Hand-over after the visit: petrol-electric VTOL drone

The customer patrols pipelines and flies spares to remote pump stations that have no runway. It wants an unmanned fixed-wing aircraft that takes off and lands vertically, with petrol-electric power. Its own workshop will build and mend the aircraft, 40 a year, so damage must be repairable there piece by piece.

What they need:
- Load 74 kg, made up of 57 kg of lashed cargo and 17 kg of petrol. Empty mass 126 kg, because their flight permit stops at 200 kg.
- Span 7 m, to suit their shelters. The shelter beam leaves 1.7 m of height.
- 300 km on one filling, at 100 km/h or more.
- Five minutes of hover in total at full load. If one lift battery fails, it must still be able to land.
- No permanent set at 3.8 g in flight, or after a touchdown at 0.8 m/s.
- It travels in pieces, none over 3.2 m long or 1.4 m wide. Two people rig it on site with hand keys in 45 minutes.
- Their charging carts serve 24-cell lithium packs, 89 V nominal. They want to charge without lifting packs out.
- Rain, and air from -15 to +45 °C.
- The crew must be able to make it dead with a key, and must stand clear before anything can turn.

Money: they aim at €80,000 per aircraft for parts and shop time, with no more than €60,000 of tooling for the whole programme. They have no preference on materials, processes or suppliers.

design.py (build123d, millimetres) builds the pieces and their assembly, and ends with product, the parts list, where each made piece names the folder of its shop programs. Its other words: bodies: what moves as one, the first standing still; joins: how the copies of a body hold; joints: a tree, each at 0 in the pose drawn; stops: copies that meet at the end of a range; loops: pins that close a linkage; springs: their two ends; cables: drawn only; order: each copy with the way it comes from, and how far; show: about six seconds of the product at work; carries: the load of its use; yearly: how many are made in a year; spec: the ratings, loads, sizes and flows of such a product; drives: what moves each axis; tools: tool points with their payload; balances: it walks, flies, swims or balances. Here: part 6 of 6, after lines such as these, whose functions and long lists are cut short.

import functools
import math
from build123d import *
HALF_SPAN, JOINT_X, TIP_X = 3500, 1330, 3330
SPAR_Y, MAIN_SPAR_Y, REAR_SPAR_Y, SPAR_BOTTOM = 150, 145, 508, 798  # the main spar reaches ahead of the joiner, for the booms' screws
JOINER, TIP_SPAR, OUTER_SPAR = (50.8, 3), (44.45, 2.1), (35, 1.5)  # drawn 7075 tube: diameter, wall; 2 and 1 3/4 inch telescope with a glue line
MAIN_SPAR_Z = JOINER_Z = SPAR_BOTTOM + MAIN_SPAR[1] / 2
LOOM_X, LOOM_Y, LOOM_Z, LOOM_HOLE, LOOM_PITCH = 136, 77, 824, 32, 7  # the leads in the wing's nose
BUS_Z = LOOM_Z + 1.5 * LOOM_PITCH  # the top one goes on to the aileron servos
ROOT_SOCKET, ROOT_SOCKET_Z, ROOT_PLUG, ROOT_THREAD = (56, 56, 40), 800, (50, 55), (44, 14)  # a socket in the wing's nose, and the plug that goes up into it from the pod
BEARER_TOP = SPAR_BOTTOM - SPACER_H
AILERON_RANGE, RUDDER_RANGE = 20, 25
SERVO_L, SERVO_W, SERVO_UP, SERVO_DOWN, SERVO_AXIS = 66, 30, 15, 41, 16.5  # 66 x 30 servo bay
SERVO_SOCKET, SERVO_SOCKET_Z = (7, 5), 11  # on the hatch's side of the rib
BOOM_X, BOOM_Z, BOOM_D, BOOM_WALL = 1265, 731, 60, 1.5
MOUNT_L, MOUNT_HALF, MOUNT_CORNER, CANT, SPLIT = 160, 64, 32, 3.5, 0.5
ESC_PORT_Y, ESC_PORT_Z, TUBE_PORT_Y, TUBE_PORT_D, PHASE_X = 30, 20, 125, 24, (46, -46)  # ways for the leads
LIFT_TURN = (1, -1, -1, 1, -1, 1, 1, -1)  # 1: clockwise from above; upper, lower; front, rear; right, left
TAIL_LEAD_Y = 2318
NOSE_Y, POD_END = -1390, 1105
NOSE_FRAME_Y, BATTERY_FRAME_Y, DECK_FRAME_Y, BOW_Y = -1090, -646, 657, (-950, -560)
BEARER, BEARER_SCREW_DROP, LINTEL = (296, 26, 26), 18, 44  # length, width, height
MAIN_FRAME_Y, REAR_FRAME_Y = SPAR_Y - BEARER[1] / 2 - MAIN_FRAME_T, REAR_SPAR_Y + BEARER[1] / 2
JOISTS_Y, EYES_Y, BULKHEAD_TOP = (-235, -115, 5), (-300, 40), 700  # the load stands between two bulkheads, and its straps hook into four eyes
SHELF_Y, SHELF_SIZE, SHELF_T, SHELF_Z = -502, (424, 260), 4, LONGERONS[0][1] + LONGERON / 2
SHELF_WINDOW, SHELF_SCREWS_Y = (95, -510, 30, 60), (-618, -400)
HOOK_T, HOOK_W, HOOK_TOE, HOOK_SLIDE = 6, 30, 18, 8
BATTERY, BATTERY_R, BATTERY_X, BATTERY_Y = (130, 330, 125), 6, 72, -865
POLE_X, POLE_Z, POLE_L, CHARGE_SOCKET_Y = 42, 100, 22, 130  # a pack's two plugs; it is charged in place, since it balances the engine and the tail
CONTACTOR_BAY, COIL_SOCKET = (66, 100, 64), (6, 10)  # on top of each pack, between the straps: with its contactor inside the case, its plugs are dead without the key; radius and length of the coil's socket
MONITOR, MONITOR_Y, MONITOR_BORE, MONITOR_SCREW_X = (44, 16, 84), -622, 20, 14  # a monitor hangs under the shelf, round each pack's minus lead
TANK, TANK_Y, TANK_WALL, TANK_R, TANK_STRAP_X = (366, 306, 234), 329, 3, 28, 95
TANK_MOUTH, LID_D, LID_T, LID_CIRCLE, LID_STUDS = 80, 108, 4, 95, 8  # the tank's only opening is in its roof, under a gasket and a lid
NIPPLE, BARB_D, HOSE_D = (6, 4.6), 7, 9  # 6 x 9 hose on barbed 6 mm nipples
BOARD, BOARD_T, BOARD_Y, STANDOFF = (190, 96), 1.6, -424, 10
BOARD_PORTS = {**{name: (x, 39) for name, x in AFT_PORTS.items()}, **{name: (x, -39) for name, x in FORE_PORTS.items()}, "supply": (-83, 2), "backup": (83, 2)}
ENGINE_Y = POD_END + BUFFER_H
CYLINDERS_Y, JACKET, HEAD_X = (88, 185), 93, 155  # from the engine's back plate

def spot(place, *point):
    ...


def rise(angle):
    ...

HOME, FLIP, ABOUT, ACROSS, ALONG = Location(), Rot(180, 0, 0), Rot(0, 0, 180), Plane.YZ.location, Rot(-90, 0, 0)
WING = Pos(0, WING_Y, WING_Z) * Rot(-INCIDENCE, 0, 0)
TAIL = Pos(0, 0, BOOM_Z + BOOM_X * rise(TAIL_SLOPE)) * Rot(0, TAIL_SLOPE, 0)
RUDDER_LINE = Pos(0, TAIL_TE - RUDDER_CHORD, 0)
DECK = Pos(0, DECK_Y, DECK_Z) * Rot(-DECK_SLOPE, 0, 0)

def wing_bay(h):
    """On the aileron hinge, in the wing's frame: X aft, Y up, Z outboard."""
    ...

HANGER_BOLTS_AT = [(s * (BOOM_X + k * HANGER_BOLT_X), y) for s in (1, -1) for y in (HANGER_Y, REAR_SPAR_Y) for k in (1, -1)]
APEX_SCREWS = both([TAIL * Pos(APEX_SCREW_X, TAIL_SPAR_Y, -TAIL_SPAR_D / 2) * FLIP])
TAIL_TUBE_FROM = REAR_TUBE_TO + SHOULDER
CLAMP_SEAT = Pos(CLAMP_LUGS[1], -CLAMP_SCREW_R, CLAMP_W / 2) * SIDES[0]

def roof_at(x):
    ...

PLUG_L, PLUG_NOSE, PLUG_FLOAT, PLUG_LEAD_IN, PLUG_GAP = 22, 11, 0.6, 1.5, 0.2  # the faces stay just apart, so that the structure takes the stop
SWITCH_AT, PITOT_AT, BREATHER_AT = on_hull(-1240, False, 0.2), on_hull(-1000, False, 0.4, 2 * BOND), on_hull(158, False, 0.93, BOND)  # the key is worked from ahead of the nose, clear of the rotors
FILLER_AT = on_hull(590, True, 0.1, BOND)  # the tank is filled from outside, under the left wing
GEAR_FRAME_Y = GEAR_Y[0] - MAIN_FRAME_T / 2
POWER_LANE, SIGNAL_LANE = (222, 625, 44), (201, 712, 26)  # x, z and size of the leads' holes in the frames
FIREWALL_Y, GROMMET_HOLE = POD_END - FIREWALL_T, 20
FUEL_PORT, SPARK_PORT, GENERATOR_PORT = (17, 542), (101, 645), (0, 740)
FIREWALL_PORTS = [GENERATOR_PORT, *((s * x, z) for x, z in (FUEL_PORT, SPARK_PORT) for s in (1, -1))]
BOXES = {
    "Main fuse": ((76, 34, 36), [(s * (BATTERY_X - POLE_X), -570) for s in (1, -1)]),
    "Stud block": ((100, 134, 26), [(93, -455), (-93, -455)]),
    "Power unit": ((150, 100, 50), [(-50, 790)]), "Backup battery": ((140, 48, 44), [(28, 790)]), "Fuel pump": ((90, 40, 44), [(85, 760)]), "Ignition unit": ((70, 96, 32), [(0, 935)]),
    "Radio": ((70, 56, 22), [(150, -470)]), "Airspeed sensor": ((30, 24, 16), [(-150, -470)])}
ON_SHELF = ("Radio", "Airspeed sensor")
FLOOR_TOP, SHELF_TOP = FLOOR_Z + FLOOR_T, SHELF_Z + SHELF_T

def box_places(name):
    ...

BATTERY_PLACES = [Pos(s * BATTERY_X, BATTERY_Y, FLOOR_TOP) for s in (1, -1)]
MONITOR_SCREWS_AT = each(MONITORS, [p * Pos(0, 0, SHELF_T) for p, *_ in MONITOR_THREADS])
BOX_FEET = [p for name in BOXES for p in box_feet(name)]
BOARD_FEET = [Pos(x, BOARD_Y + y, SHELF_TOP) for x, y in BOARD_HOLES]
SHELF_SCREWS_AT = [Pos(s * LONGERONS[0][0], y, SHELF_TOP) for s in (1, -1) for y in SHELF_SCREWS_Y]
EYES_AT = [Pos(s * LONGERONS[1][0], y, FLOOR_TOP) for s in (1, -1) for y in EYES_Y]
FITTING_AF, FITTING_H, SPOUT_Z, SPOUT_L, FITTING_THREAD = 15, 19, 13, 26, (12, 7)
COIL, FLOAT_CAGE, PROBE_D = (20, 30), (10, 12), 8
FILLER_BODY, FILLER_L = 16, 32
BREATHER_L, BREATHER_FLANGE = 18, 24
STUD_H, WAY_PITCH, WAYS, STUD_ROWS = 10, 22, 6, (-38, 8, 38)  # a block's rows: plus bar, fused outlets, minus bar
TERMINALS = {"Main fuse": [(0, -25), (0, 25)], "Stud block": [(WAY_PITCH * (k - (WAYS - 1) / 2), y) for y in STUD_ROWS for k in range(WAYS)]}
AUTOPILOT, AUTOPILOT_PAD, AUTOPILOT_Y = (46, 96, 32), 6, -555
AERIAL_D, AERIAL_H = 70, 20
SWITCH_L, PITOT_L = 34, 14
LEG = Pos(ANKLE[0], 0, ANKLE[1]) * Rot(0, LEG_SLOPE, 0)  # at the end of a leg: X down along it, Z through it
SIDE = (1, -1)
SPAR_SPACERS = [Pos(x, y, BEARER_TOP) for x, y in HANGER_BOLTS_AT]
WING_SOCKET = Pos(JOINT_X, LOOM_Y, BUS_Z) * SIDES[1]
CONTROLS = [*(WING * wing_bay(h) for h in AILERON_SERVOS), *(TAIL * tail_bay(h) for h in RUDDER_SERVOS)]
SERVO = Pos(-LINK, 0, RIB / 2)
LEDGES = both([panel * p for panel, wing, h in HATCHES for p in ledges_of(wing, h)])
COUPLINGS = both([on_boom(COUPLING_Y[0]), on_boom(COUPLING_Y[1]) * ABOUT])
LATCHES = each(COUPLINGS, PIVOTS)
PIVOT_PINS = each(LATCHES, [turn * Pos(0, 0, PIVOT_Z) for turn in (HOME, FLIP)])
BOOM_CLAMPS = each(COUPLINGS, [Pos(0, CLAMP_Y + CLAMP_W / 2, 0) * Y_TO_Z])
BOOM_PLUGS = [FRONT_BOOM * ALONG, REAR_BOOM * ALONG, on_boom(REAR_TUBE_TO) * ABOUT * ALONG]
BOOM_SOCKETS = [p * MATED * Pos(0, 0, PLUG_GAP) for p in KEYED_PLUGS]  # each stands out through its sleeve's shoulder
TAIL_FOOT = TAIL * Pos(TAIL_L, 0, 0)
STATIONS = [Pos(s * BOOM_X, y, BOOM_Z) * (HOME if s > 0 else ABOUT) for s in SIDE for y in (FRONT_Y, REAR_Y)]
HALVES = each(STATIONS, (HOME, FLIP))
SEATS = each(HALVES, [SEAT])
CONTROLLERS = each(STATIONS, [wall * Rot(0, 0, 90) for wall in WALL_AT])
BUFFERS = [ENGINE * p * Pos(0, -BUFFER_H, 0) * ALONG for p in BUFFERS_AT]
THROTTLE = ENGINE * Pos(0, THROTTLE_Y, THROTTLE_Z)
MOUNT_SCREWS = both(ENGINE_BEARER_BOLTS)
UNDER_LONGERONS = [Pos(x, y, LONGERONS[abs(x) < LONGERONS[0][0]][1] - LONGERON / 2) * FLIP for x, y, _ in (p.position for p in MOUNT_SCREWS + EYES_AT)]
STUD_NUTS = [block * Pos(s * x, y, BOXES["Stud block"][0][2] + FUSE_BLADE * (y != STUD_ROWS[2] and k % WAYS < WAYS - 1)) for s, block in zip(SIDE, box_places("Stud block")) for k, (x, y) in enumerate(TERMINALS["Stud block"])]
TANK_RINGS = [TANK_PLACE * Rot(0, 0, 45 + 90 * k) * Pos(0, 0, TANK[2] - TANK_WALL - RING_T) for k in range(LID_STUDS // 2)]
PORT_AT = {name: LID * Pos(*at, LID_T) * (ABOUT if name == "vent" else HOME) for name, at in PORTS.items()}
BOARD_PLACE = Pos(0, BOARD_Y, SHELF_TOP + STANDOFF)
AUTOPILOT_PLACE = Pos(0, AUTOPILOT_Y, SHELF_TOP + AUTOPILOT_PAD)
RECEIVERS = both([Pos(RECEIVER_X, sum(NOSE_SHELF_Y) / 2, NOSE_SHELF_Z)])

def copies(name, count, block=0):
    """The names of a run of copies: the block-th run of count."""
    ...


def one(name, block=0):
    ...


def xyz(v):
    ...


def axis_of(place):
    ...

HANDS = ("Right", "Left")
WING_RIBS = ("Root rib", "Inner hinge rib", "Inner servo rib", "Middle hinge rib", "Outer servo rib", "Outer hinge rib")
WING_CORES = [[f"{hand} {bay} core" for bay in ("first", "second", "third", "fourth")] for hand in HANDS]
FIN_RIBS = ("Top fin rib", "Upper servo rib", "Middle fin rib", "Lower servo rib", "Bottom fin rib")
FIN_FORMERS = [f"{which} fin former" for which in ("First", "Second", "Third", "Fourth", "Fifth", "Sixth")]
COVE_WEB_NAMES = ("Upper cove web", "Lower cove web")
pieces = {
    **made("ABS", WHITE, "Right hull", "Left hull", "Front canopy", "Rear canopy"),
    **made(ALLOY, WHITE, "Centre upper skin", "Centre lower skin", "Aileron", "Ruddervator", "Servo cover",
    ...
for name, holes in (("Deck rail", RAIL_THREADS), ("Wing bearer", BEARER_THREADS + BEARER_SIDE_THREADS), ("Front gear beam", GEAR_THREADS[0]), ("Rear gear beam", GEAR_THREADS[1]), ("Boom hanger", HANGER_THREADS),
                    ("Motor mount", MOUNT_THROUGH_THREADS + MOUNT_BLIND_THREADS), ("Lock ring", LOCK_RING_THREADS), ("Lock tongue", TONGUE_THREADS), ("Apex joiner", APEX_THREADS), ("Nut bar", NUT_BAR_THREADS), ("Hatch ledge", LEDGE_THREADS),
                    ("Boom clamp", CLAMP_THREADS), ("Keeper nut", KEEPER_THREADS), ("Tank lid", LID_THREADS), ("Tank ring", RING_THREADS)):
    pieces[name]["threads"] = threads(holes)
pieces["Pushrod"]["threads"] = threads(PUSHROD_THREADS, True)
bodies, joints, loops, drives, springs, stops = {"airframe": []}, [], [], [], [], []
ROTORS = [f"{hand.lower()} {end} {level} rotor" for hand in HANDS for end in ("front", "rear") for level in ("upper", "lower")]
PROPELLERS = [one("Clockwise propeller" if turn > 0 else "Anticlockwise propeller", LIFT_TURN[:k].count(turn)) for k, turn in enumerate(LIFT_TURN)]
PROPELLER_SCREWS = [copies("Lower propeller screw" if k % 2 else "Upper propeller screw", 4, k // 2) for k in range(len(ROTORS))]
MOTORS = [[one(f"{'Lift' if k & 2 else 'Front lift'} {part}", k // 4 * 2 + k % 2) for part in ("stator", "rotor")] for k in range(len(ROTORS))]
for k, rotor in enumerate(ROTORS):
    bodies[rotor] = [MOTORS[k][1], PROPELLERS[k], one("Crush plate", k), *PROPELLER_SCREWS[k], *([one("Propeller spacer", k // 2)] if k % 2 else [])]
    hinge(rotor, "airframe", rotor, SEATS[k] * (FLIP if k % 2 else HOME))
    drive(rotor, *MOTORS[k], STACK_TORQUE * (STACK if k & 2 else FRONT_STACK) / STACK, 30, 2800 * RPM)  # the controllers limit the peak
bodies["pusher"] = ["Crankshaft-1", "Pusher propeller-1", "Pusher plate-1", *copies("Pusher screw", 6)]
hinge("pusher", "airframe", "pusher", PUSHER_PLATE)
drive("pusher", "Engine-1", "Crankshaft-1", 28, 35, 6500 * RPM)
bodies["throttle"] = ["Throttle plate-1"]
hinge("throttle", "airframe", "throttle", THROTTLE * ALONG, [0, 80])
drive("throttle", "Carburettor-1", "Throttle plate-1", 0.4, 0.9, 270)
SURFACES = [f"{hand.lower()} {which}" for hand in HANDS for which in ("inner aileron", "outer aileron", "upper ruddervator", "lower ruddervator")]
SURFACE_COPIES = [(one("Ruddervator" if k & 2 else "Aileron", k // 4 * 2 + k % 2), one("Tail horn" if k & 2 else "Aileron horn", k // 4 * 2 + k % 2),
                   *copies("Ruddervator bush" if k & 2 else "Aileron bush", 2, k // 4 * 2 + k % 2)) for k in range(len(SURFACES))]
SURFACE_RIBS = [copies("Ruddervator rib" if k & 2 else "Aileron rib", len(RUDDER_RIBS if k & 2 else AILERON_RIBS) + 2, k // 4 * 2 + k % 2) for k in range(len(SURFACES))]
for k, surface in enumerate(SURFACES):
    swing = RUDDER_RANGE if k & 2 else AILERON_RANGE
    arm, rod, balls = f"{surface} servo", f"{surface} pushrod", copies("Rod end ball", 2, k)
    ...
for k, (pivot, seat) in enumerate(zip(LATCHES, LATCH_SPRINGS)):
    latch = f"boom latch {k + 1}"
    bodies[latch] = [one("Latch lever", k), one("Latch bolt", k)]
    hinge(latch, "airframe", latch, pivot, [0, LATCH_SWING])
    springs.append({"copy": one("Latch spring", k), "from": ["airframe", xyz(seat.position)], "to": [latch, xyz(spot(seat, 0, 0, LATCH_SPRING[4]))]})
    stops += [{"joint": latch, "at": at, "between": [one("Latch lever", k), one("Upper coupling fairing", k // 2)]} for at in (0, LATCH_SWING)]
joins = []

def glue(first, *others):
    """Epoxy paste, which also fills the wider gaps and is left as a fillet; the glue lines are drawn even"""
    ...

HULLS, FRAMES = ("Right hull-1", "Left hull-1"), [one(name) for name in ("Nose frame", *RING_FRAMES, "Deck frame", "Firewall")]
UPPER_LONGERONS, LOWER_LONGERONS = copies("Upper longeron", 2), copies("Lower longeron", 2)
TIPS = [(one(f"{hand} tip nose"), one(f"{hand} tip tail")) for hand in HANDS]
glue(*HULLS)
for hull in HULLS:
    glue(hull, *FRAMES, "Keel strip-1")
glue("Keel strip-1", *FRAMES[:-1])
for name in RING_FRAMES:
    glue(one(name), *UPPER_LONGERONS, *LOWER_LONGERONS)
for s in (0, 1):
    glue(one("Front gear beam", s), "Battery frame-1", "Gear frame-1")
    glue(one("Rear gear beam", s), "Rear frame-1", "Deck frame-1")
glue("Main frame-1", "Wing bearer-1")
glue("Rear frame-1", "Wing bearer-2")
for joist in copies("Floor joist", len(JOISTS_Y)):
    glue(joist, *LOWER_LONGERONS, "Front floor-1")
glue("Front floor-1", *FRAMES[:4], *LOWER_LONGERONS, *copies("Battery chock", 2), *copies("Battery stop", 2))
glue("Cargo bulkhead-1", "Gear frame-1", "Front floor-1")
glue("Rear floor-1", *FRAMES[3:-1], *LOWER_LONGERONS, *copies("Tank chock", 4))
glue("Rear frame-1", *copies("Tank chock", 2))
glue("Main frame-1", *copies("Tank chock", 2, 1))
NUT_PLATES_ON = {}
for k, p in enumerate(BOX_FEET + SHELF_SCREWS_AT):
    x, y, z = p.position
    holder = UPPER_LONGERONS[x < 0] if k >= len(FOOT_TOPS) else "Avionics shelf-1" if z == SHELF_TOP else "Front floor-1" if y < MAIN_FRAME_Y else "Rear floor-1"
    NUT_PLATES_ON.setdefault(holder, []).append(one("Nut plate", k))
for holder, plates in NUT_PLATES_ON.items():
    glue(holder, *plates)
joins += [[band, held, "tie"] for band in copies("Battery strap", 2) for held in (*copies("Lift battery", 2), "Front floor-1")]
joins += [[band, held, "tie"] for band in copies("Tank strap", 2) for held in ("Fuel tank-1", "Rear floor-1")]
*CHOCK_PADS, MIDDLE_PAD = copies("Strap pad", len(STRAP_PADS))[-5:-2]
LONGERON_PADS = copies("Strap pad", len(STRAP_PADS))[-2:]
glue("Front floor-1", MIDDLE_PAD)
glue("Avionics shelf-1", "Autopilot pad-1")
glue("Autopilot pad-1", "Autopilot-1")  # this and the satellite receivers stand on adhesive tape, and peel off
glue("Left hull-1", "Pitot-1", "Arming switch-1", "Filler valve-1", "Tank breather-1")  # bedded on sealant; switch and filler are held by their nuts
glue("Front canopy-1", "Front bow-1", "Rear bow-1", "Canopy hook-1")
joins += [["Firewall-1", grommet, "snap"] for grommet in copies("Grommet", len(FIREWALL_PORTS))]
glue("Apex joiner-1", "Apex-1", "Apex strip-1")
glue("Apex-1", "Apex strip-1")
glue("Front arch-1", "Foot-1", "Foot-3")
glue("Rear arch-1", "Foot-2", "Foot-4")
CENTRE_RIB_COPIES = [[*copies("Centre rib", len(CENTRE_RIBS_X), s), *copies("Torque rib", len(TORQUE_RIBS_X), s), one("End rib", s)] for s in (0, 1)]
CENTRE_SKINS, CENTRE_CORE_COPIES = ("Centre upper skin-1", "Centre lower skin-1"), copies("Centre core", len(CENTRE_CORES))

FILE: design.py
for member in ("Main spar-1", "Rear spar-1", *CENTRE_SKINS):
    glue(member, *CENTRE_RIB_COPIES[0], *CENTRE_RIB_COPIES[1])
for member in ("Main spar-1", *CENTRE_SKINS):
    glue(member, *CENTRE_CORE_COPIES)
glue(*CENTRE_SKINS)
glue("Centre nose strip-1", *CENTRE_SKINS)
glue("Main spar-1", *(copy for name in ("Spar cap", "Spar block", "Main spar bush", "Inner guide", "Outer guide", "Root socket") for copy in copies(name, 2)), *copies("Front hanger bush", 4))
glue("Rear spar-1", *copies("Rear spar bush", 2), *copies("Hanger block", 4))
for k, (x, y) in enumerate(HANGER_BOLTS_AT):
    glue("Rear spar-1" if y == REAR_SPAR_Y else one("Front hanger bush", 2 * (x < 0) + k % 2), one("Spar spacer", k))
for s, hand in enumerate(HANDS):
    glue(HULLS[s], one(f"{hand} latch cup"), one(f"{hand} nose shelf"))
    glue(one(f"{hand} nose shelf"), one("Satellite receiver", s))
    glue("Front canopy-1", one(f"{hand} canopy tab"))
    joins.append([one(f"{hand} canopy tab"), one("Latch insert", s), "press"])  # the knurled insert is melted in
    glue(one("Deck rail", s), "Deck frame-1", "Firewall-1")
    glue(one(f"{hand} engine bearer"), "Rear floor-1", "Firewall-1", UPPER_LONGERONS[s])  # besides its screws, and the engine's studs through its flange
    glue(UPPER_LONGERONS[s], LONGERON_PADS[s])
    glue(one("Battery chock", s), CHOCK_PADS[s])
    glue(one("End rib", s), one("Wing socket", s))
    glue(one("Lock tube", s), *CENTRE_RIB_COPIES[s][-2:])
    wing_ribs, fin_ribs, cores = [one(name, s) for name in WING_RIBS], [one(name, s) for name in FIN_RIBS], [one(name) for name in WING_CORES[s]]
    for skin in ("upper", "lower"):
        glue(one(f"{hand} {skin} skin"), *wing_ribs, *cores, *TIPS[s], one(f"{hand} nose strip"))
    glue(*TIPS[s])
    glue(one(f"{hand} upper skin"), one(f"{hand} lower skin"))
    glue(one("Joiner", s), *wing_ribs[:3], cores[0], one("Tip spar", s))
    glue(one("Tip spar", s), wing_ribs[3], cores[1], *copies("Spar ferrule", 2, s))
    glue(one("Outer spar", s), *wing_ribs[4:], *cores[2:], *copies("Spar ferrule", 2, s))
    glue(wing_ribs[0], one("Incidence pin", s), one("Lock tongue", s), one("Wing plug", s))
    glue(one("Wing stringer", s), *wing_ribs[1:])
    glue(one("Aileron tube", s), one("Aileron keeper", s))
    glue(wing_ribs[1], one("Keeper nut", 2 * s))
    formers, webs = [one(name, s) for name in FIN_FORMERS], [one(name, s) for name in COVE_WEB_NAMES]
    glue(one("Tail spar", s), *fin_ribs, *formers)
    for skin in ("outer", "inner"):
        glue(one(f"{hand} {skin} fin skin"), *fin_ribs, *formers, *webs, one("Fin nose strip", s))
    for k, web in enumerate(webs):
        glue(web, *fin_ribs[2 * k:2 * k + 3], *formers[3 * k:3 * k + 3])
    glue(one(f"{hand} outer fin skin"), one(f"{hand} inner fin skin"))
    for k, servo_rib in enumerate((*wing_ribs[2::2], *fin_ribs[1::2])):
        glue(servo_rib, *copies("Nut bar", 2, 4 * s + k))
        glue(one(f"{hand} {'inner fin' if k & 2 else 'lower'} skin"), *copies("Hatch ledge", 2, 4 * s + k))
    glue(one("Ruddervator pin", s), one("Ruddervator keeper", s))
    glue(fin_ribs[0], one("Keeper nut", 2 * s + 1))
    glue(one("Tail spar", s), one("Tail root", s), one("Tail boom", s))
    glue(one("Tail boom", s), one("Tail root", s), one("Tail cap", s), one("Tail sleeve", s), one("Boom socket", 3 * s + 2))
    glue(one("Centre boom", s), one("Boom doubler", s), *copies("Boom hanger", 2, s), one("Front saddle", s), one("Rear saddle", s), *copies("Coupling sleeve", 2, s), *copies("Boom socket", 3, s)[:2])
    glue(one("Front boom", s), one("Boom plug", 3 * s))
    glue(one("Rear boom", s), *copies("Boom plug", 3, s)[1:], one("Lock ring", s))
for k in range(len(COUPLINGS)):
    halves, tube = [one(f"{level} coupling fairing", k) for level in ("Upper", "Lower")], one("Rear boom" if k % 2 else "Front boom", k // 2)
    glue(one("Coupling sleeve", k), *halves)
    glue(*halves)
    for n in (2 * k, 2 * k + 1):
        glue(one("Latch lever", n), one("Latch bolt", n))
        for pin, half in zip(copies("Latch pivot", 2, n), halves[::SIDE[n % 2]]):
            glue(half, pin)
    joins += [[one("Boom clamp", k), one("Coupling sleeve", k), "clamp"], *([tube, grip, "clamp"] for grip in (one("Coupling sleeve", k), *copies("Motor mount", 2, k)))]
joins += [[one("Motor mount", h), one("Housing pin", h), "press"] for h in range(len(HALVES))]
for (shell, blade, *bushed), ribs in zip(SURFACE_COPIES, SURFACE_RIBS):
    glue(shell, blade, *ribs)
    for end_rib, bush in zip(ribs, bushed):
        glue(end_rib, bush)

# ---------------------------------------------------------------- leads and hoses
# Rails: 89 V (101 V charged) from each 24-cell pack, 220 A in a hover at 229 kg and 450 A at full torque, through the 500 A contactor in its case and a 500 A fuse to a stud block (50 mm2).
#   The right block feeds the four upper controllers and the left the four lower, 112 A each at most, each through its own 125 A fuse (16 mm2); each controller feeds its motor's three phases (8 mm2).
#   A tie with a 250 A fuse at each end joins the blocks, so that either pack alone holds the hover. The packs are charged in place.
#   A monitor measures each pack's current, and its voltage behind the fuse. The autopilot counts the charge, keeps two minutes of hover for landing, and turns back on low charge or fuel.
# 24 V, 33 A at most, to the distribution board by two leads on opposite sides of the pod: one from the starter-generator's power unit, one from the six-cell backup pack, which that unit charges.
#   The starter draws its 33 A from that pack, behind the pack's 40 A fuse, through the lead by which the unit charges it (2 x 4 mm2, as are the two to the board).
#   Each of those has its own latched 50 A inlet and its own diodes, and either carries the whole load. On the board every load has its own fuse:
#   each of the eight servos (3.6 A at most), the throttle servo, the fuel pump with the fuel valve, the ignition, each contactor coil, the radio and each of two 5 V regulators.
# 5 V, 2 A from each regulator to one of the autopilot's two supply inputs; either carries its 1 A. The autopilot feeds the airspeed sensor, the level probe, both pack monitors and both satellite receivers, each on a CAN socket of its own.
# Each controller, servo and the throttle has its own PWM pair from the autopilot, through the board. Servos have their own position sensors; no drive has a brake.
# Stop: each contactor coil and the ignition lie behind a pole of their own in the key switch, and ahead of a transistor that the autopilot works, as is the pump.
#   At "engine" the key frees the ignition, at "flight" the coils too. Nothing is live until the crew has stood clear and armed it by radio, and key or radio cuts it.
#   The fourth and fifth poles close at "off" and shut down the power unit and the backup pack, each by its own lead, so that a broken lead leaves them running.
# Each lead ends in the keyed plug or the ring lug of its unit, is tied down beside it, and is sleeved where it passes a metal edge; each hose has its clips.
#   Of all these, only the firewall's grommets and the plugs on the packs and at the airframe's joints are drawn
# The loom is drawn into the centre wing and its booms while the wing lies open; its crimp contacts pass the holes singly, and click into the sockets before these are bonded.
# Fuel rises through the pick-up and the shut-off valve in the lid, and goes through the pump to the carburettor; the surplus returns above the fuel. No port lies under the fuel.
#   Feed and return are fireproof hose, PTFE in stainless braid. The tank is filled from outside the hull, and breathes through its float valve and the belly, a metre from the silencers.
RED, DARK, GREY, FUEL, BRAID = "red rubber", "black rubber", "light grey rubber", "#d8c23a rubber", "stainless steel"
MAIN_LEAD, POWER_LEAD, PHASE_LEAD, HARNESS, SUPPLY_LEAD, BUS_LEAD, THIN_LEAD = 11, 6.5, 5, 8, 7, 6, 4
cables = []


def lead(d, finish, *points):
    """A lead along straight runs between the points, rounded at each corner."""
    points = [Vector(p) for p in points]
    ways = [(b - a).normalized() for a, b in zip(points, points[1:])]
    through = [(points[0], ways[0])]
    for corner, before, after in zip(points[1:], ways, ways[1:]):
        reach = 3.4 * d * rise(before.get_angle(after) / 2)
        through += [(corner - before * reach, before), (corner + after * reach, after)]
    through.append((points[-1], ways[-1]))
    cables.append({"d": d, "finish": finish, "through": [["airframe", xyz(p), xyz(way)] for p, way in through]})


def sided(s, *points):
    """Points are given for the right side."""
    return [(s * p.X, p.Y, p.Z) for p in map(Vector, points)]


def lead_on(s, d, finish, *points):
    lead(d, finish, *sided(s, *points))


def stud(name, copy, k):
    return spot(box_places(name)[copy], *TERMINALS[name][k], BOXES[name][0][2] + STUD_H)


def lid(name, x=0, y=0):
    return spot(box_places(name)[0], x, y, BOXES[name][0][2])


def at_height(point, z):
    return Vector(point.X, point.Y, z)


def arched(d, finish, a, b, z):
    lead(d, finish, a, at_height(a, z), at_height(b, z), b)


def from_board(port, z):
    """Up out of that socket of the board."""
    top = spot(BOARD_PLACE, *BOARD_PORTS[port], BOARD_T + (28 if port in ("supply", "backup") else 9))
    return [top, at_height(top, z)]


def signal_lane(s, slot, y):
    return Vector(s * (SIGNAL_LANE[0] + (slot % 3 - 1) * LOOM_PITCH), y, SIGNAL_LANE[1] + (slot // 3 - 0.5) * LOOM_PITCH)


def board_to_lane(port, s, slot):
    return [*from_board(port, SHELF_TOP + 50 + LOOM_PITCH * slot), signal_lane(s, slot, GEAR_FRAME_Y - 26)]


def at_root(a, b):
    """Where a lead meets the plug under the wing, and where it leaves the socket; a and b are its place in the bundle."""
    return Vector(LOOM_X + a, LOOM_Y + b, ROOT_SOCKET_Z - ROOT_PLUG[1]), Vector(LOOM_X + ROOT_SOCKET[0] / 2, LOOM_Y + b, LOOM_Z - a)

def through_wing(end, a, b):
    """From the root socket out along the wing's nose, down the saddle and along the boom to its socket."""
    start, z = at_root(a, b)[1], BOOM_Z + abs(b) - LOOM_PITCH
    return [start, (BOOM_X - a, start.Y, start.Z), (BOOM_X - a, start.Y, z), (BOOM_X - a, spot(BOOM_SOCKETS[end], 0, 0, PLUG_L).Y, z)]


def to_controller(k, wall, lane, port_x, high):
    """From the boom's plug along the tube, out through its side, into the housing and through the wall to a controller."""
    front, side = k % 2 == 0, wall * (1 if k < 2 else -1)
    plug = spot(BOOM_PLUGS[k % 2], 0, 0, PLUG_L).Y - STATIONS[k].position.Y
    way, origin = 1 if front else -1, STATIONS[k].position
    points = [(9, abs(plug), lane), (9, TUBE_PORT_Y + 26, lane), (port_x, TUBE_PORT_Y - 14, lane), (port_x, MOUNT_L / 2 + 6, high), (port_x, ESC_PORT_Y, high), (MOUNT_HALF, ESC_PORT_Y, high)]
    return [origin + Vector(side * x, way * y, z) for x, y, z in points]


PAIR, TIE_Z = LOOM_PITCH / 2, FLOOR_TOP + 76
# each block's plus bar, outlets and minus bar, from the middle of the pod outward
BLOCKS = [[[stud("Stud block", level, WAYS * row + k) for k in range(WAYS)][::s] for row in range(len(STUD_ROWS))] for level, s in enumerate(SIDE)]
for row, colour in ((1, RED), (2, DARK)):
    arched(MAIN_LEAD, colour, BLOCKS[0][row][0], BLOCKS[1][row][0], TIE_Z)
for level, s in enumerate(SIDE):
    aft_face, post, minus_x = BATTERY_Y + BATTERY[1] / 2 + POLE_L, FLOOR_TOP + POLE_Z, s * (BATTERY_X + POLE_X)
    fuse_in, fuse_out = stud("Main fuse", level, 0), stud("Main fuse", level, 1)
    plus, outlets, minus = BLOCKS[level]
    lead(MAIN_LEAD, RED, (fuse_in.X, aft_face, post), at_height(fuse_in, post), fuse_in)
    arched(MAIN_LEAD, RED, fuse_out, plus[-1], FLOOR_TOP + 126)
    lead(MAIN_LEAD, DARK, (minus_x, aft_face, post), (minus_x, -525, post), at_height(minus[-1], TIE_Z), minus[-1])
    # the monitor's two voltage taps, and its lead up through the shelf to the autopilot
    tap_y, window = MONITOR_Y + MONITOR[1] / 2, Vector(s * SHELF_WINDOW[0], SHELF_WINDOW[1] - 18, SHELF_Z - 9)
    lead(THIN_LEAD, RED, *sided(s, (100, tap_y, post - 12), (100, tap_y + 14, post - 12)), fuse_out + Vector(s * 4, 0, -3))
    lead(THIN_LEAD, DARK, *sided(s, (132, tap_y, post + 20), (132, tap_y + 14, post + 20), (160, -570, post), (160, -450, TIE_Z - 10)), minus[-1])
    socket = spot(AUTOPILOT_PLACE, s * 12, -30, AUTOPILOT[2])
    lead(THIN_LEAD, GREY, (window.X, tap_y, window.Z), window, at_height(window, SHELF_TOP + 60), at_height(socket, SHELF_TOP + 60), socket)
    for k in range(len(STATIONS)):
        t, end = SIDE[k // 2], k % 2
        for pole, (studs, colour) in enumerate(((outlets, RED), (minus, DARK))):
            a, b, start = PAIR * s, -SIDE[end] * (PAIR + LOOM_PITCH * pole), studs[k + 1]
            x, z = POWER_LANE[0] + a + (end - 0.5) * 4 * PAIR, POWER_LANE[1] + PAIR * SIDE[pole]
            plug = at_root(a, b)[0]
            lead(POWER_LEAD, colour, start, at_height(start, TIE_Z + 16 + LOOM_PITCH * (k + 4 * pole)), *sided(t, (x, GEAR_FRAME_Y - 36, z), (x, -20, z), at_height(plug, z + 14 * end), plug))
            lead_on(t, POWER_LEAD, colour, *through_wing(end, a, b))
            lead(POWER_LEAD, colour, *to_controller(k, s, 5.5 * SIDE[pole], 41, (ESC_PORT_Z - 3) * SIDE[pole]))
        lead(THIN_LEAD, GREY, *to_controller(k, s, 0, 48, ESC_PORT_Z + 4))
        half, x = HALVES[2 * k + level], PHASE_X[level]
        for y in (-5.2, 0, 5.2):
            lead(PHASE_LEAD, DARK, *(spot(half, *p) for p in ((s * MOUNT_HALF, y, ESC_PORT_Z), (x, y, ESC_PORT_Z), (x, y, roof_at(x)))))

SERVO_END = spot(SERVO, SERVO_AXIS - SERVO_L - SERVO_SOCKET[1], 0, SERVO_SOCKET_Z)
OVER_JOINER, SERVO_LANE = JOINER_Z + JOINER[0] / 2 + 4, -238
for n, s in enumerate(SIDE):
    hand = HANDS[n].lower()
    for end, (bus, slot, d, a, b) in enumerate((("front", 0, THIN_LEAD, 3 * PAIR, -PAIR), ("rear", 1, BUS_LEAD, 3 * PAIR, PAIR), ("wing", 3, BUS_LEAD, LOOM_Z - BUS_Z, 0))):
        plug, lane = at_root(a, b)[0], signal_lane(s, slot, LOOM_Y + b - 68)
        lead(d, GREY, *board_to_lane(f"{hand} {bus}", s, slot), lane, *sided(s, at_height(plug, lane.Z), plug))
        lead_on(s, d, GREY, *((at_root(a, b)[1], spot(WING_SOCKET, 0, 0, PLUG_L)) if bus == "wing" else through_wing(end, a, b)))
    lead_on(s, BUS_LEAD, GREY, spot(BOOM_PLUGS[1], 0, -16, PLUG_L), spot(BOOM_PLUGS[2], 0, -16, PLUG_L))
    for k, control in enumerate(CONTROLS):
        slot = 2.2 * SIDE[k % 2]
        if k < 2:
            x = JOINT_X + 39 - slot
            lane = [(JOINT_X + PLUG_GAP + PLUG_L, LOOM_Y + slot, BUS_Z), (x, LOOM_Y + slot, BUS_Z), (x, SPAR_Y - 36, OVER_JOINER), (x, SPAR_Y + 40, OVER_JOINER),
                    *(spot(WING * wing_bay(h), ahead + slot, 12, 0) for h, ahead in ((50, -290), (110, -280), (300, SERVO_LANE))), spot(control, SERVO_LANE + slot, 6, SERVO_END.Z)]
        else:
            lane = [spot(TAIL_FOOT, 0, TAIL_TUBE_FROM + PLUG_L, slot), spot(TAIL_FOOT, 0, TAIL_LEAD_Y, slot), spot(control, TAIL_LEAD_Y - RUDDER_LINE.position.Y, slot, SERVO_END.Z)]
        lead_on(s, THIN_LEAD, GREY, *lane, spot(control, SERVO_END))
    # from the nose shelf to the autopilot between the packs' contactor bays, and from the board to the coil in each bay
    receiver, socket = RECEIVERS[0].position + Vector(0, AERIAL_D / 2, 7), spot(AUTOPILOT_PLACE, 12, -AUTOPILOT[1] / 2, AUTOPILOT[2] / 2)
    lead_on(s, THIN_LEAD, GREY, receiver, (22, BATTERY_Y, receiver.Z), socket + Vector(0, -60, 0), socket)
    arched(THIN_LEAD, RED, from_board(f"autopilot {'ba'[n]}", 0)[0], spot(AUTOPILOT_PLACE, s * 15, 30, AUTOPILOT[2]), SHELF_TOP + 58)
    coil = BATTERY_PLACES[n].position + Vector(0, CONTACTOR_BAY[1] / 2 + COIL_SOCKET[1], BATTERY[2] + CONTACTOR_BAY[2] / 2)
    lead(THIN_LEAD, DARK, *from_board(f"{hand} contactor", SHELF_TOP + 40), (coil.X, BATTERY_FRAME_Y, SHELF_TOP + 40), coil + Vector(0, 40, 0), coil)
    # the ignition's high-tension leads go out through the last window of each engine bearer
    for cylinder, y in enumerate(CYLINDERS_Y):
        start, z = lid("Ignition unit", s * 30, 12 * SIDE[cylinder]), SPARK_PORT[1] - 3 * SIDE[cylinder]
        plug = [(HEAD_X + 14, ENGINE_Y + 18, z), (HEAD_X + 14, ENGINE_Y + y - 4, z)] if cylinder == 0 else [(HEAD_X + 6, ENGINE_Y + 24, z), (HEAD_X + 6, ENGINE_Y + CYLINDERS_Y[0], z - 30), (HEAD_X + 6, ENGINE_Y + y - 8, z - 3)]
        lead(5, GREY, start, at_height(start, z), *sided(s, (128, 955, z), (SPARK_PORT[0], FIREWALL_Y - 30, z), (SPARK_PORT[0], plug[0][1], z), *plug))

arched(HARNESS, GREY, from_board("autopilot", 0)[0], spot(AUTOPILOT_PLACE, 0, 30, AUTOPILOT[2]), SHELF_TOP + 68)
arched(THIN_LEAD, RED, from_board("radio", 0)[0], lid("Radio", 0, 12), SHELF_TOP + 46)
for x, start in ((12, lid("Radio", 0, -12)), (-12, lid("Airspeed sensor", 0, 8))):
    arched(THIN_LEAD, GREY, start, spot(AUTOPILOT_PLACE, x, 0, AUTOPILOT[2]), SHELF_TOP + 56)
arched(SUPPLY_LEAD, RED, lid("Backup battery"), lid("Power unit", 15), FLOOR_TOP + 84)  # the starting and charging lead


def from_key(up):
    """From the back of the key switch through the nose frame and along the left pack, to over the shelf."""
    pole = spot(SWITCH_AT, 0, 0, -SWITCH_L) + Vector(0, 0, up)
    return [pole, pole + spot(SWITCH_AT, 0, 0, -30) - SWITCH_AT.position, (-122, NOSE_FRAME_Y, 630 + up), (-160, -1020, 680 + up), (-168, BATTERY_FRAME_Y, SHELF_TOP + 62 + up)]


def aft_lane(s, slot):
    return [signal_lane(s, slot, REAR_FRAME_Y + 34), (s * (105 + LOOM_PITCH * (slot % 6)), DECK_FRAME_Y - 15, SIGNAL_LANE[1] - 6)]


def to_stern(port, s, slot):
    return [*board_to_lane(port, s, slot), *aft_lane(s, slot)]


lead(BUS_LEAD, RED, *from_key(4.5), *from_board("key", SHELF_TOP + 66)[::-1])
for port, s, slot, d, end in (("supply", -1, 5, SUPPLY_LEAD, lid("Power unit", 0, -50)), ("backup", 1, 2, SUPPLY_LEAD, lid("Backup battery", 8, -50)),
                              ("fuel pump", 1, 5, THIN_LEAD, lid("Fuel pump", 0, -30)), ("ignition", 1, 4, THIN_LEAD, lid("Ignition unit", 0, -20))):
    lead(d, RED, *to_stern(port, s, slot), at_height(end, FLOOR_TOP + 130), end)
for up, slot, end in ((-1, 2, lid("Power unit", -30, -50)), (-5.5, 6, lid("Backup battery", -12, -30))):
    lead(THIN_LEAD, DARK, *from_key(up), signal_lane(-1, slot, GEAR_FRAME_Y - 40), *aft_lane(-1, slot), at_height(end, FLOOR_TOP + 120), end)
CARBURETTOR_FACE, RETURN_X, THROTTLE_LEAD_X = THROTTLE.position.Y - 23, -FUEL_PORT[0] - 2.6, 4.6 - FUEL_PORT[0]
BUS_IN, BUS_OUT = (lid("Power unit", 30, y) for y in (-50, 50))
lead(BUS_LEAD, GREY, *to_stern("engine", -1, 4), at_height(BUS_IN, FLOOR_TOP + 140), BUS_IN)
lead(THIN_LEAD, GREY, BUS_OUT, at_height(BUS_OUT, 610), (0, 1000, 590), (THROTTLE_LEAD_X, FIREWALL_Y - 40, FUEL_PORT[1]), (THROTTLE_LEAD_X, ENGINE_Y + 25, FUEL_PORT[1]), (0, CARBURETTOR_FACE - 40, FUEL_PORT[1]))
for d, start, x in ((8, lid("Power unit", 0, 50), -2.5), (THIN_LEAD, lid("Ignition unit", 0, 20), 4.5)):  # the generator's phases, the crank sensor
    lead(d, DARK, start, at_height(start, 690), (x, FIREWALL_Y - 70, GENERATOR_PORT[1]), (x, ENGINE_Y + 42, GENERATOR_PORT[1]))
SPOUT = {name: spot(place, 0, SPOUT_L, SPOUT_Z) for name, place in PORT_AT.items()}
PUMP, PUMP_L = box_places("Fuel pump")[0].position + Vector(0, 0, 28), BOXES["Fuel pump"][0][0]


def off_tank(start):
    """Aft over the tank's edge, and under the wing bearer."""
    return [start, (start.X, TANK_Y + TANK[1] / 2 - 32, start.Z), (start.X, REAR_FRAME_Y + 7, BEARER_TOP - LINTEL - 29)]


VENT_Y, TANK_TOP = BREATHER_AT.position.Y, FLOOR_TOP + TANK[2]
lead(HOSE_D, FUEL, SPOUT["vent"], (0, VENT_Y + 42, SPOUT["vent"].Z), (0, VENT_Y, TANK_TOP - 24), spot(BREATHER_AT, 0, 0, -BREATHER_L - 110), spot(BREATHER_AT, 0, 0, -BREATHER_L))
lead(HOSE_D, FUEL, *off_tank(SPOUT["fill"]), spot(FILLER_AT, 0, 0, -FILLER_L - 130), spot(FILLER_AT, 0, 0, -FILLER_L))
lead(HOSE_D, BRAID, *off_tank(SPOUT["feed"]), PUMP + Vector(0, -110, 0), PUMP + Vector(0, -PUMP_L / 2, 0))
lead(HOSE_D, BRAID, PUMP + Vector(0, PUMP_L / 2, 0), PUMP + Vector(0, 80, 0), (66, 985, FUEL_PORT[1]), (FUEL_PORT[0], FIREWALL_Y - 45, FUEL_PORT[1]), (FUEL_PORT[0], CARBURETTOR_FACE, FUEL_PORT[1]))
lead(HOSE_D, BRAID, (RETURN_X, CARBURETTOR_FACE, FUEL_PORT[1]), (RETURN_X, FIREWALL_Y - 50, FUEL_PORT[1]), (-24, 975, 600), *off_tank(SPOUT["return"])[::-1])
COIL_END, PROBE_END = spot(PORT_AT["feed"], COIL[0] / 2, -COIL[1], SPOUT_Z), spot(PORT_AT["level"], 0, -FITTING_AF / 2, SPOUT_Z)
lead(THIN_LEAD, RED, COIL_END, *off_tank(COIL_END + Vector(24, 0, 0)), at_height(lid("Fuel pump", 0, 20), FLOOR_TOP + 110), lid("Fuel pump", 0, 20))
PROBE_SOCKET = spot(AUTOPILOT_PLACE, 0, -15, AUTOPILOT[2])
lead(THIN_LEAD, GREY, PROBE_END, PROBE_END + Vector(0, -45, 0), (-170, 250, PROBE_END.Z), signal_lane(-1, 7, 200), signal_lane(-1, 7, GEAR_FRAME_Y - 26), (-120, BOARD_Y - 40, SHELF_TOP + 84), at_height(PROBE_SOCKET, SHELF_TOP + 84), PROBE_SOCKET)
HOSE_X, HOSE_Z = -150, SHELF_TOP + 38  # a twin hose for pitot and static pressure, drawn as one
lead(THIN_LEAD, "clear", spot(PITOT_AT, 0, 0, -PITOT_L), spot(PITOT_AT, 0, 0, -PITOT_L - 34), (HOSE_X, -800, 640), (HOSE_X, BATTERY_FRAME_Y - 30, HOSE_Z), at_height(lid("Airspeed sensor", 0, -8), HOSE_Z), lid("Airspeed sensor", 0, -8))

# ---------------------------------------------------------------- order of assembly
UP, DOWN, AFT, AHEAD = (0, 0, 1), (0, 0, -1), (0, 1, 0), (0, -1, 0)


def put(names, way=None, travel=0):
    step = {"put": [names] if isinstance(names, str) else list(names)}
    return {**step, "from": xyz(Vector(way).normalized()), "travel": travel} if way else step


def group(name, steps, way=None, travel=0):
    return [{"group": name, "steps": steps}, put(f"@{name}", way, travel)]


def toward(place, *way):
    return spot(place, *way) - place.position


def on_side(s, way):
    way = Vector(way)
    return Vector(SIDE[s] * way.X, way.Y, way.Z)


def floor_screws(first, last, level=FLOOR_TOP):
    """The screws of what stands between two stations, at one level."""
    return put([one("Floor screw", k) for k, p in enumerate(BOX_FEET) if first < p.position.Y < last and p.position.Z == level], UP, 120)


def with_nut_plates(name):
    return [put(name), put(NUT_PLATES_ON[name], DOWN, 20)]


def boxes_of(*names):
    return [copy for name in names for copy in copies(name, len(BOXES[name][1]))]


def servo_steps(k, outboard):
    return [put(copies("Nut bar", 2, k), -outboard, 20), put([one("Servo case", k), one("Servo output", k)], outboard, 60), put(copies("Servo screw", 4, k), outboard, 40)]


def lower_skin(name, strip, first, up):
    return group(name.lower(), [put(one(name)), put([strip, *copies("Hatch ledge", 2, first), *copies("Hatch ledge", 2, first + 1)], up, 60)], -up, 80)


def hinge_steps(s, tail, shaft, keeper_name, outboard, aft, travel):
    """Two surfaces go into a finished panel, and their shaft follows from its root."""
    steps = []
    for k in (4 * s + 2 * tail, 4 * s + 2 * tail + 1):
        surface, _, far, near = SURFACE_COPIES[k]
        steps += group(SURFACES[k], [put(surface), put(SURFACE_RIBS[k], outboard, 920), put(far, outboard, 20), put(near, -outboard, 20)], aft, 130)
    return [*steps, *group(one(shaft, s).lower(), [put(one(shaft, s)), put(one(keeper_name, s), -outboard, 20)], -outboard, travel), put(one("Keeper screw", 2 * s + tail), -outboard, 90)]


def cover_steps(k, cover, below):
    return [put(cover, below, 50), *(put(copies("Cover screw", 2, n), axis_of(LEDGES[n]), 20) for n in (2 * k, 2 * k + 1))]


def linkage_steps(k, outboard, aft, below):
    rod = [put(one("Pushrod", k))]
    for n, way in ((2 * k, -aft), (2 * k + 1, aft)):
        rod += [put(one("Jam nut", n), way, 20), put([one("Rod end", n), one("Rod end ball", n)], way, 30)]
    return [put(SURFACE_COPIES[k][1], below, 40), *group(f"linkage {k + 1}", rod, below, 30), put([one("Arm screw", k), one("Horn screw", k)], outboard, 25), put(one("Horn nut", k), -outboard, 15)]


def outer_panel(s):
    hand, out, ribs = HANDS[s], on_side(s, (1, 0, 0)), [one(name, s) for name in WING_RIBS]
    aft, up, along = (on_side(s, toward(CONTROLS[0], *way)) for way in ((1, 0, 0), (0, 1, 0), (0, 0, 1)))
    return [put(one("Joiner", s)), put(one("Tip spar", s), out, 240), put(ribs[1:3], -out, 920), put(ribs[3], out, 30),
            *group(f"{hand.lower()} outer spar", [put(one("Outer spar", s)), put(copies("Spar ferrule", 2, s), -out, 150)], out, 170), put(ribs[4:], out, 520),
            put(one("Wing stringer", s), along, 1850), put(one("Keeper nut", 2 * s), -along, 20),
            *group(f"{hand.lower()} root rib", [put(ribs[0]), put([one(name, s) for name in ("Incidence pin", "Lock tongue", "Wing plug")], -out, 100)], -out, 420),
            *(step for k in (0, 1) for step in servo_steps(4 * s + k, along)),
            *lower_skin(f"{hand} lower skin", one(f"{hand} nose strip"), 4 * s, up), put([one(name) for name in WING_CORES[s]], UP, 100), put(one(f"{hand} upper skin"), up, 80), *(put(half, out, 30) for half in TIPS[s]),
            *hinge_steps(s, 0, "Aileron tube", "Aileron keeper", along, aft, 1950),
            *(step for k in (0, 1) for step in (*cover_steps(4 * s + k, one("Servo cover", 2 * s + k), -up), *linkage_steps(4 * s + k, along, aft, -up)))]


def tail_panel(s):
    hand, ribs, formers = HANDS[s], [one(name, s) for name in FIN_RIBS], [one(name, s) for name in FIN_FORMERS]
    aft, up, along = (on_side(s, toward(CONTROLS[2], *way)) for way in ((1, 0, 0), (0, 1, 0), (0, 0, 1)))
    foot = [put(one("Tail boom", s)), put(one("Boom socket", 3 * s + 2), AHEAD, 40), put(one("Tail root", s), AFT, 440), put(one("Tail cap", s), AFT, 80), put(one("Tail sleeve", s), AHEAD, 200)]
    return [put(one("Tail spar", s)), put([*ribs[2:], *formers[3:]], along, 790), put([*ribs[:2], *formers[:3]], -along, 560),
            put([one(name, s) for name in COVE_WEB_NAMES], aft, 120), put(one("Keeper nut", 2 * s + 1), -along, 20),
            *(step for k in (2, 3) for step in servo_steps(4 * s + k, along)),
            *lower_skin(f"{hand} inner fin skin", one("Fin nose strip", s), 4 * s + 2, up), put(one(f"{hand} outer fin skin"), up, 70),
            *hinge_steps(s, 1, "Ruddervator pin", "Ruddervator keeper", along, aft, 1250),
            *(step for k, level in ((2, "upper"), (3, "lower")) for step in (*linkage_steps(4 * s + k, along, aft, -up), *cover_steps(4 * s + k, one(f"{hand} {level} scoop"), -up))),
            *group(f"{hand.lower()} tail foot", foot, along, 125)]


def centre_boom(s):
    steps = [put(one("Centre boom", s)), put(one("Boom doubler", s), AHEAD, 300)]
    for end, way in enumerate((AHEAD, AFT)):
        steps += [put(one("Boom hanger", 2 * s + end), way, 360), put(one(("Front saddle", "Rear saddle")[end], s), way, 500)]
    return [*group(f"{HANDS[s].lower()} centre boom", steps, DOWN, 70), put([*copies("Front hanger screw", 2, s), *copies("Rear hanger screw", 2, s)], UP, 90)]


def coupling(k):
    s, end = divmod(k, 2)
    return [*(put(name, (AHEAD, AFT)[end], travel) for name, travel in ((one("Boom socket", 3 * s + end), 40), (one("Coupling sleeve", k), 140), (one("Boom clamp", k), 60))),
            put(one("Upper coupling fairing", k), UP, 50), put(one("Lower coupling fairing", k), DOWN, 50)]


def latch_steps(n):
    out = toward(LATCHES[n], 1, 0, 0)
    return [put(one("Latch spring", n), out, 20), *group(f"rocker {n + 1}", [put(one("Latch lever", n)), put(one("Latch bolt", n), -out, 20)], out, 30),
            *(put(one("Latch pivot", k), axis_of(PIVOT_PINS[k]), 30) for k in (2 * n, 2 * n + 1))]


def strapped(name):
    return {"put": copies(name, 2), "in_place": "threaded"}


def ring_steps(k):
    """A segment goes down through the tank's mouth, and its studs come up through the roof."""
    return [{"group": f"tank ring {k + 1}", "steps": [put(one("Tank ring", k)), put(copies("Tank stud", 2, k), DOWN, 25)]},
            {"put": [f"@tank ring {k + 1}"], "path": [[0, 0, -22], xyz(toward(TANK_RINGS[k], -TANK_MOUTH / 2, 0, 0)), [0, 0, 50]]}]


def station(k):
    s, rear = divmod(k, 2)
    steps = [put(one(("Front boom", "Rear boom")[rear], s))]
    for h in (2 * k, 2 * k + 1):
        axis = toward(SEATS[h], 0, 0, 1)
        steps += group(f"motor {h + 1}", [put(one("Motor mount", h)), put(one("Housing pin", h), toward(HALVES[h], 0, 0, -1), 40), put(MOTORS[h], axis, 30), put(copies("Motor screw", 4, h), -axis, 85)], toward(HALVES[h], 0, 0, 1), 60)
    steps += [put(copies("Clamp screw", 2, h), toward(HALVES[h], 0, 0, 1), 90) for h in (2 * k, 2 * k + 1)]
    for c, way in zip((2 * k, 2 * k + 1), (AHEAD, AFT)):
        shell = one("Boom cone", k) if c % 2 else one("Flared cone" if rear else "Nose cone", s)
        steps += [put(shell, way, 560 if c % 4 else 30), put(copies("Cone screw", 4, c), way, 150)]
        steps += [put(one("Lift controller", c), axis_of(CONTROLLERS[c]), 30), put(copies("Controller screw", 4, c), axis_of(CONTROLLERS[c]), 40)]
    ends = ((one("Boom plug", 3 * s + 1), AHEAD), (one("Lock ring", s), AFT), (one("Boom plug", 3 * s + 2), AFT)) if rear else ((one("Boom plug", 3 * s), AFT),)
    return steps + [put(name, way, 70) for name, way in ends]


def hull_half(s):
    hand, inward = HANDS[s], on_side(s, (-1, 0, 0))
    steps = [put(HULLS[s]), put(one(f"{hand} latch cup"), inward, 80), *group(f"{hand.lower()} receiver", [put(one(f"{hand} nose shelf")), put(one("Satellite receiver", s), UP, 20)], inward, 180)]
    if s:
        steps += [put("Arming switch-1", axis_of(SWITCH_AT), 50), put("Arming switch nut-1", axis_of(SWITCH_AT * FLIP), 50), put("Pitot-1", axis_of(PITOT_AT), 30),
                  put("Filler valve-1", axis_of(FILLER_AT), 50), put("Filler nut-1", axis_of(FILLER_AT * FLIP), 50)]
    return group(f"{hand.lower()} hull", steps, -inward, 300)


front_floor = [*with_nut_plates("Front floor-1"), put([*copies("Battery chock", 2), *copies("Battery stop", 2), MIDDLE_PAD], UP, 30), *(put(CHOCK_PADS[s], on_side(s, (-1, 0, 0)), 20) for s in (0, 1)),
               put([*boxes_of("Main fuse", "Stud block"), *copies("Lift battery", 2)], UP, 30), put([*copies("Branch fuse", 8), *copies("Tie fuse", 2)], UP, 130), put(copies("Stud nut", len(STUD_NUTS)), UP, 130),
               strapped("Battery strap"), floor_screws(NOSE_Y, MAIN_FRAME_Y)]
tank = [put("Fuel tank-1"), *(step for k in range(len(TANK_RINGS)) for step in ring_steps(k)), put("Tank gasket-1", UP, 20), put("Tank lid-1", UP, 20), put(copies("Tank nut", LID_STUDS), UP, 20),
        *(put(fitting, UP, 260) for fitting in ("Vent valve-1", *copies("Tank fitting", 2), "Level probe-1", "Fuel valve-1"))]
rear_floor = [put("Rear floor-1"), put([one(f"{hand} engine bearer") for hand in HANDS], UP, 20), put("Deck frame-1", AFT, 460),
              put(NUT_PLATES_ON["Rear floor-1"], DOWN, 20), put(boxes_of("Power unit", "Backup battery", "Fuel pump", "Ignition unit"), UP, 280), floor_screws(DECK_FRAME_Y, POD_END)]
shelf = [*with_nut_plates("Avionics shelf-1"), put([*boxes_of(*ON_SHELF), *copies("Standoff", len(BOARD_FEET)), "Autopilot pad-1"], UP, 30), floor_screws(NOSE_Y, 0, SHELF_TOP),
         put(copies("Standoff screw", len(BOARD_FEET)), DOWN, 20), put(["Autopilot-1", "Distribution board-1"], UP, 40), put(copies("Board screw", len(BOARD_FEET)), UP, 40),
         put(copies("Pack monitor", 2), DOWN, 20), put(copies("Monitor screw", len(MONITOR_SCREWS_AT)), UP, 30)]
engine = [put(["Engine-1", "Crankshaft-1", *copies("Silencer", 2)]), put(["Carburettor-1", "Throttle plate-1"], DOWN, 160), put(copies("Carburettor screw", 2), DOWN, 150),
          *(put([*copies("Buffer plate", 2, k), one("Buffer rubber", k)], AHEAD, 30) for k in range(len(BUFFERS))), put(copies("Engine nut", 4, 1), AFT, 11)]
RIGHT, LEFT = (1, 0, 0), (-1, 0, 0)
centre_wing = [put("Main spar-1"), put(copies("Spar cap", 2), RIGHT, 2250), *(put(one("Spar block", s), on_side(s, RIGHT), 1220) for s in (0, 1)),
               *(put(one(name, s), on_side(s, RIGHT), travel) for s in (0, 1) for name, travel in (("Inner guide", 430), ("Outer guide", 40))),
               put(CENTRE_RIB_COPIES[0], RIGHT, 1170), put(CENTRE_RIB_COPIES[1], LEFT, 1170), put("Rear spar-1", RIGHT, 2680), *(put(one("Lock tube", s), on_side(s, RIGHT), 140) for s in (0, 1)),
               *(put(copies("Hanger block", 2, s), on_side(s, RIGHT), 110) for s in (0, 1)), put([*copies("Main spar bush", 2), *copies("Rear spar bush", 2), *copies("Front hanger bush", 4)], DOWN, 70), put(copies("Spar spacer", len(SPAR_SPACERS)), DOWN, 30),
               *group("centre lower skin", [put("Centre lower skin-1"), put("Centre nose strip-1", axis_of(WING), 30)], DOWN, 60), *centre_boom(0), *centre_boom(1),
               # the loom is drawn in here
               put(copies("Root socket", 2), UP, 80), put("Wing socket-1", RIGHT, 40), put("Wing socket-2", LEFT, 40), *(step for k in range(len(COUPLINGS)) for step in coupling(k)),
               put(CENTRE_CORE_COPIES, UP, 100), put("Centre upper skin-1", UP, 80)]
canopy = [put("Front canopy-1"), put(["Front bow-1", "Rear bow-1", "Canopy hook-1"], DOWN, 200),
          *(step for s, hand in enumerate(HANDS) for step in group(f"{hand.lower()} tab", [put(one(f"{hand} canopy tab")), put(one("Latch insert", s), on_side(s, RIGHT), 40)], on_side(s, (-1, 0, -1)), 170))]
PANEL_WAYS = [on_side(s, toward(TAIL, 1, 0, 0)) for s in (0, 1)]
tail = [put("Apex-1"), put("Apex joiner-1", DOWN, 150), put("Apex strip-1", DOWN, 150), *(step for s, hand in enumerate(HANDS) for step in (*group(f"{hand.lower()} tail panel", tail_panel(s), PANEL_WAYS[s], 120), put(one("Apex screw", s), axis_of(APEX_SCREWS[s]), 25)))]

order = [
    put("Main frame-1"), put([*UPPER_LONGERONS, *LOWER_LONGERONS], AHEAD, 500), put("Rear frame-1", AFT, 100), put("Gear frame-1", AHEAD, 310), put("Battery frame-1", AHEAD, 30),
    put(copies("Front gear beam", 2), AHEAD, 340), put(copies("Rear gear beam", 2), AFT, 40), put([*copies("Floor joist", len(JOISTS_Y)), *(plate for tube in UPPER_LONGERONS for plate in NUT_PLATES_ON[tube])], DOWN, 30),
    *group("front floor", front_floor, UP, 320), put("Nose frame-1", AHEAD, 30), put("Cargo bulkhead-1", UP, 280), *group("shelf", shelf, UP, 140), put(copies("Shelf screw", len(SHELF_SCREWS_AT)), UP, 40),
    *group("rear floor", rear_floor, AFT, 430), put(copies("Engine bearer screw", len(MOUNT_SCREWS)), UP, 50),
    put(copies("Longeron bush", len(UNDER_LONGERONS)), DOWN, 40), put(copies("Longeron washer", len(UNDER_LONGERONS)), DOWN, 20),
    put(copies("Engine bearer nut", len(MOUNT_SCREWS)), DOWN, 20), put(copies("Eye screw", len(EYES_AT)), DOWN, 40), put(copies("Lashing eye", len(EYES_AT)), UP, 20),
    put(LONGERON_PADS[0], LEFT, 20), put(LONGERON_PADS[1], RIGHT, 20), put(copies("Tank chock", 4), UP, 290), *group("tank", tank, UP, 290), strapped("Tank strap"),
    put(copies("Wing bearer", 2), UP, 40), *(put(copies(name, 4, k), way, 40) for k, way in enumerate((AHEAD, AFT)) for name in ("Bearer washer", "Bearer screw")),

    *group("firewall", [put("Firewall-1"), put(copies("Grommet", len(FIREWALL_PORTS)), AFT, 10)], AFT, 30), put(copies("Deck rail", 2), UP, 30), *group("engine", engine, AFT, 40),
    *({"put": [one("Engine nut", k)], "path": [[0, -20, 0], [-p.position.X / 2, 0, 0], [0, 0, 260]]} for k, p in enumerate(BUFFERS)),
    put("Keel strip-1", DOWN, 30), *hull_half(0), *hull_half(1), put("Tank breather-1", axis_of(BREATHER_AT), 30),
    *(put(names, DOWN, 30) for names in (copies("Gear spacer", 8), copies("Gear washer", 16)[::2], copies("Gear sleeve", 8), copies("Gear pad", 16)[::2])),
    *(step for k, end in enumerate(("Front", "Rear")) for step in group(f"{end.lower()} arch", [put(one(f"{end} arch")), *(put(one("Foot", 2 * s + k), on_side(s, toward(LEG, 1, 0, 0)), 70) for s in (0, 1))], DOWN, 30)),
    put(copies("Gear pad", 16)[1::2], DOWN, 20), put(copies("Gear washer", 16)[1::2], DOWN, 20), put(copies("Gear screw", 8), DOWN, 60),
    {"group": "centre wing", "steps": centre_wing}, {"put": ["@centre wing"], "path": [[0, 100, 8], [0, 0, 120]]}, put([*copies("Front wing screw", 2), *copies("Rear wing screw", 2)], UP, 120),
    {"put": copies("Root plug", 2), "path": [[0, 0, -24], [0, -140, 0], [0, 0, 200]]},
    *(step for s, hand in enumerate(HANDS) for step in (*group(f"{hand.lower()} wing panel", outer_panel(s), on_side(s, RIGHT), 420), put(one("Panel lock screw", s), UP, 60))),
    *(step for k in range(len(STATIONS)) for step in (*group(f"station {k + 1}", station(k), (AHEAD, AFT)[k % 2], 180), *latch_steps(2 * k), *latch_steps(2 * k + 1))),
    *group("tail", tail, AFT, 180), put(["Tail lock screw-1", "Tail lock screw-3"], RIGHT, 20), put(["Tail lock screw-2", "Tail lock screw-4"], LEFT, 20),
    *(put(one("Boom clamp screw", k), axis_of(p * CLAMP_SEAT), 55) for k, p in enumerate(BOOM_CLAMPS)),
    put("Rear canopy-1", UP, 140), put(copies("Deck latch", 2), UP, 20), put(copies("Deck screw", 4), axis_of(DECK), 30),
    {"group": "canopy", "steps": canopy}, {"put": ["@canopy"], "path": [[0, -HOOK_SLIDE, 0], [0, 0, 200]]}, put("Canopy screw-1", RIGHT, 60), put("Canopy screw-2", LEFT, 60),
    put("Pusher propeller-1", AFT, 50), put("Pusher plate-1", AFT, 30), put(copies("Pusher screw", 6), AFT, 70)]
for k, seat in enumerate(SEATS):
    stack = [*([one("Propeller spacer", k // 2)] if k % 2 else []), PROPELLERS[k], one("Crush plate", k), PROPELLER_SCREWS[k]]
    order += [put(names, axis_of(seat), 65) for names in stack]


def rotors_at(turns):
    return {rotor: -360 * turns * turn for rotor, turn in zip(ROTORS, LIFT_TURN)}


def controls_at(roll, pitch):
    return {f"{surface} servo": RUDDER_RANGE * pitch * SIDE[k // 4] if k & 2 else AILERON_RANGE * roll for k, surface in enumerate(SURFACES)}


show = [
    {"move": rotors_at(2), "seconds": 1.5, "steady": True},
    {"move": {**rotors_at(5), "pusher": 1080, "throttle": 80, **controls_at(0, 1)}, "seconds": 1.5, "steady": True},
    {"move": {**rotors_at(6), "pusher": 2160, **controls_at(1, -1)}, "seconds": 1, "steady": True},
    {"move": {"pusher": 3240, **controls_at(-1, 0)}, "seconds": 1, "steady": True},
    {"move": {"pusher": 4320, "throttle": 0, **controls_at(0, 0)}, "seconds": 1, "steady": True}]

CARGO_KG, FUEL_KG = 57, 17  # 74 kg together
product = {
    "name": "Petrol-electric VTOL drone, 7 m span", "yearly": 40, "pieces": pieces, "bodies": bodies, "joins": joins, "joints": joints, "loops": loops, "drives": drives, "springs": springs, "stops": stops, "balances": True,
    "tools": [{"on": "Front floor-1", "at": [0, JOISTS_Y[1], FLOOR_TOP], "payload_kg": CARGO_KG + FUEL_KG}],  # the fuel's part of it lies in the tank
    "carries": [{"on": [copy], "newtons": round(9.81 * kg)} for copy, kg in (("Front floor-1", CARGO_KG), ("Fuel tank-1", FUEL_KG))],
    "cables": cables, "order": order, "show": show,
    # The engine's figure is that of its crankcase; its heads reach 180 C
    "spec": {"size": [2 * HALF_SPAN, None, 1530], "grams": 126000, "volts": 89, "hot": {"Engine-1": 100, "Silencer-1": 300, "Silencer-2": 300},
             "flows": [{"of": "petrol", "bar": 0.1, "in": xyz(spot(PORT_AT["fill"], 0, SPOUT_L - 2, SPOUT_Z)), "out": xyz(spot(PORT_AT["feed"], 0, SPOUT_L - 2, SPOUT_Z)), "bore": 4}]}}
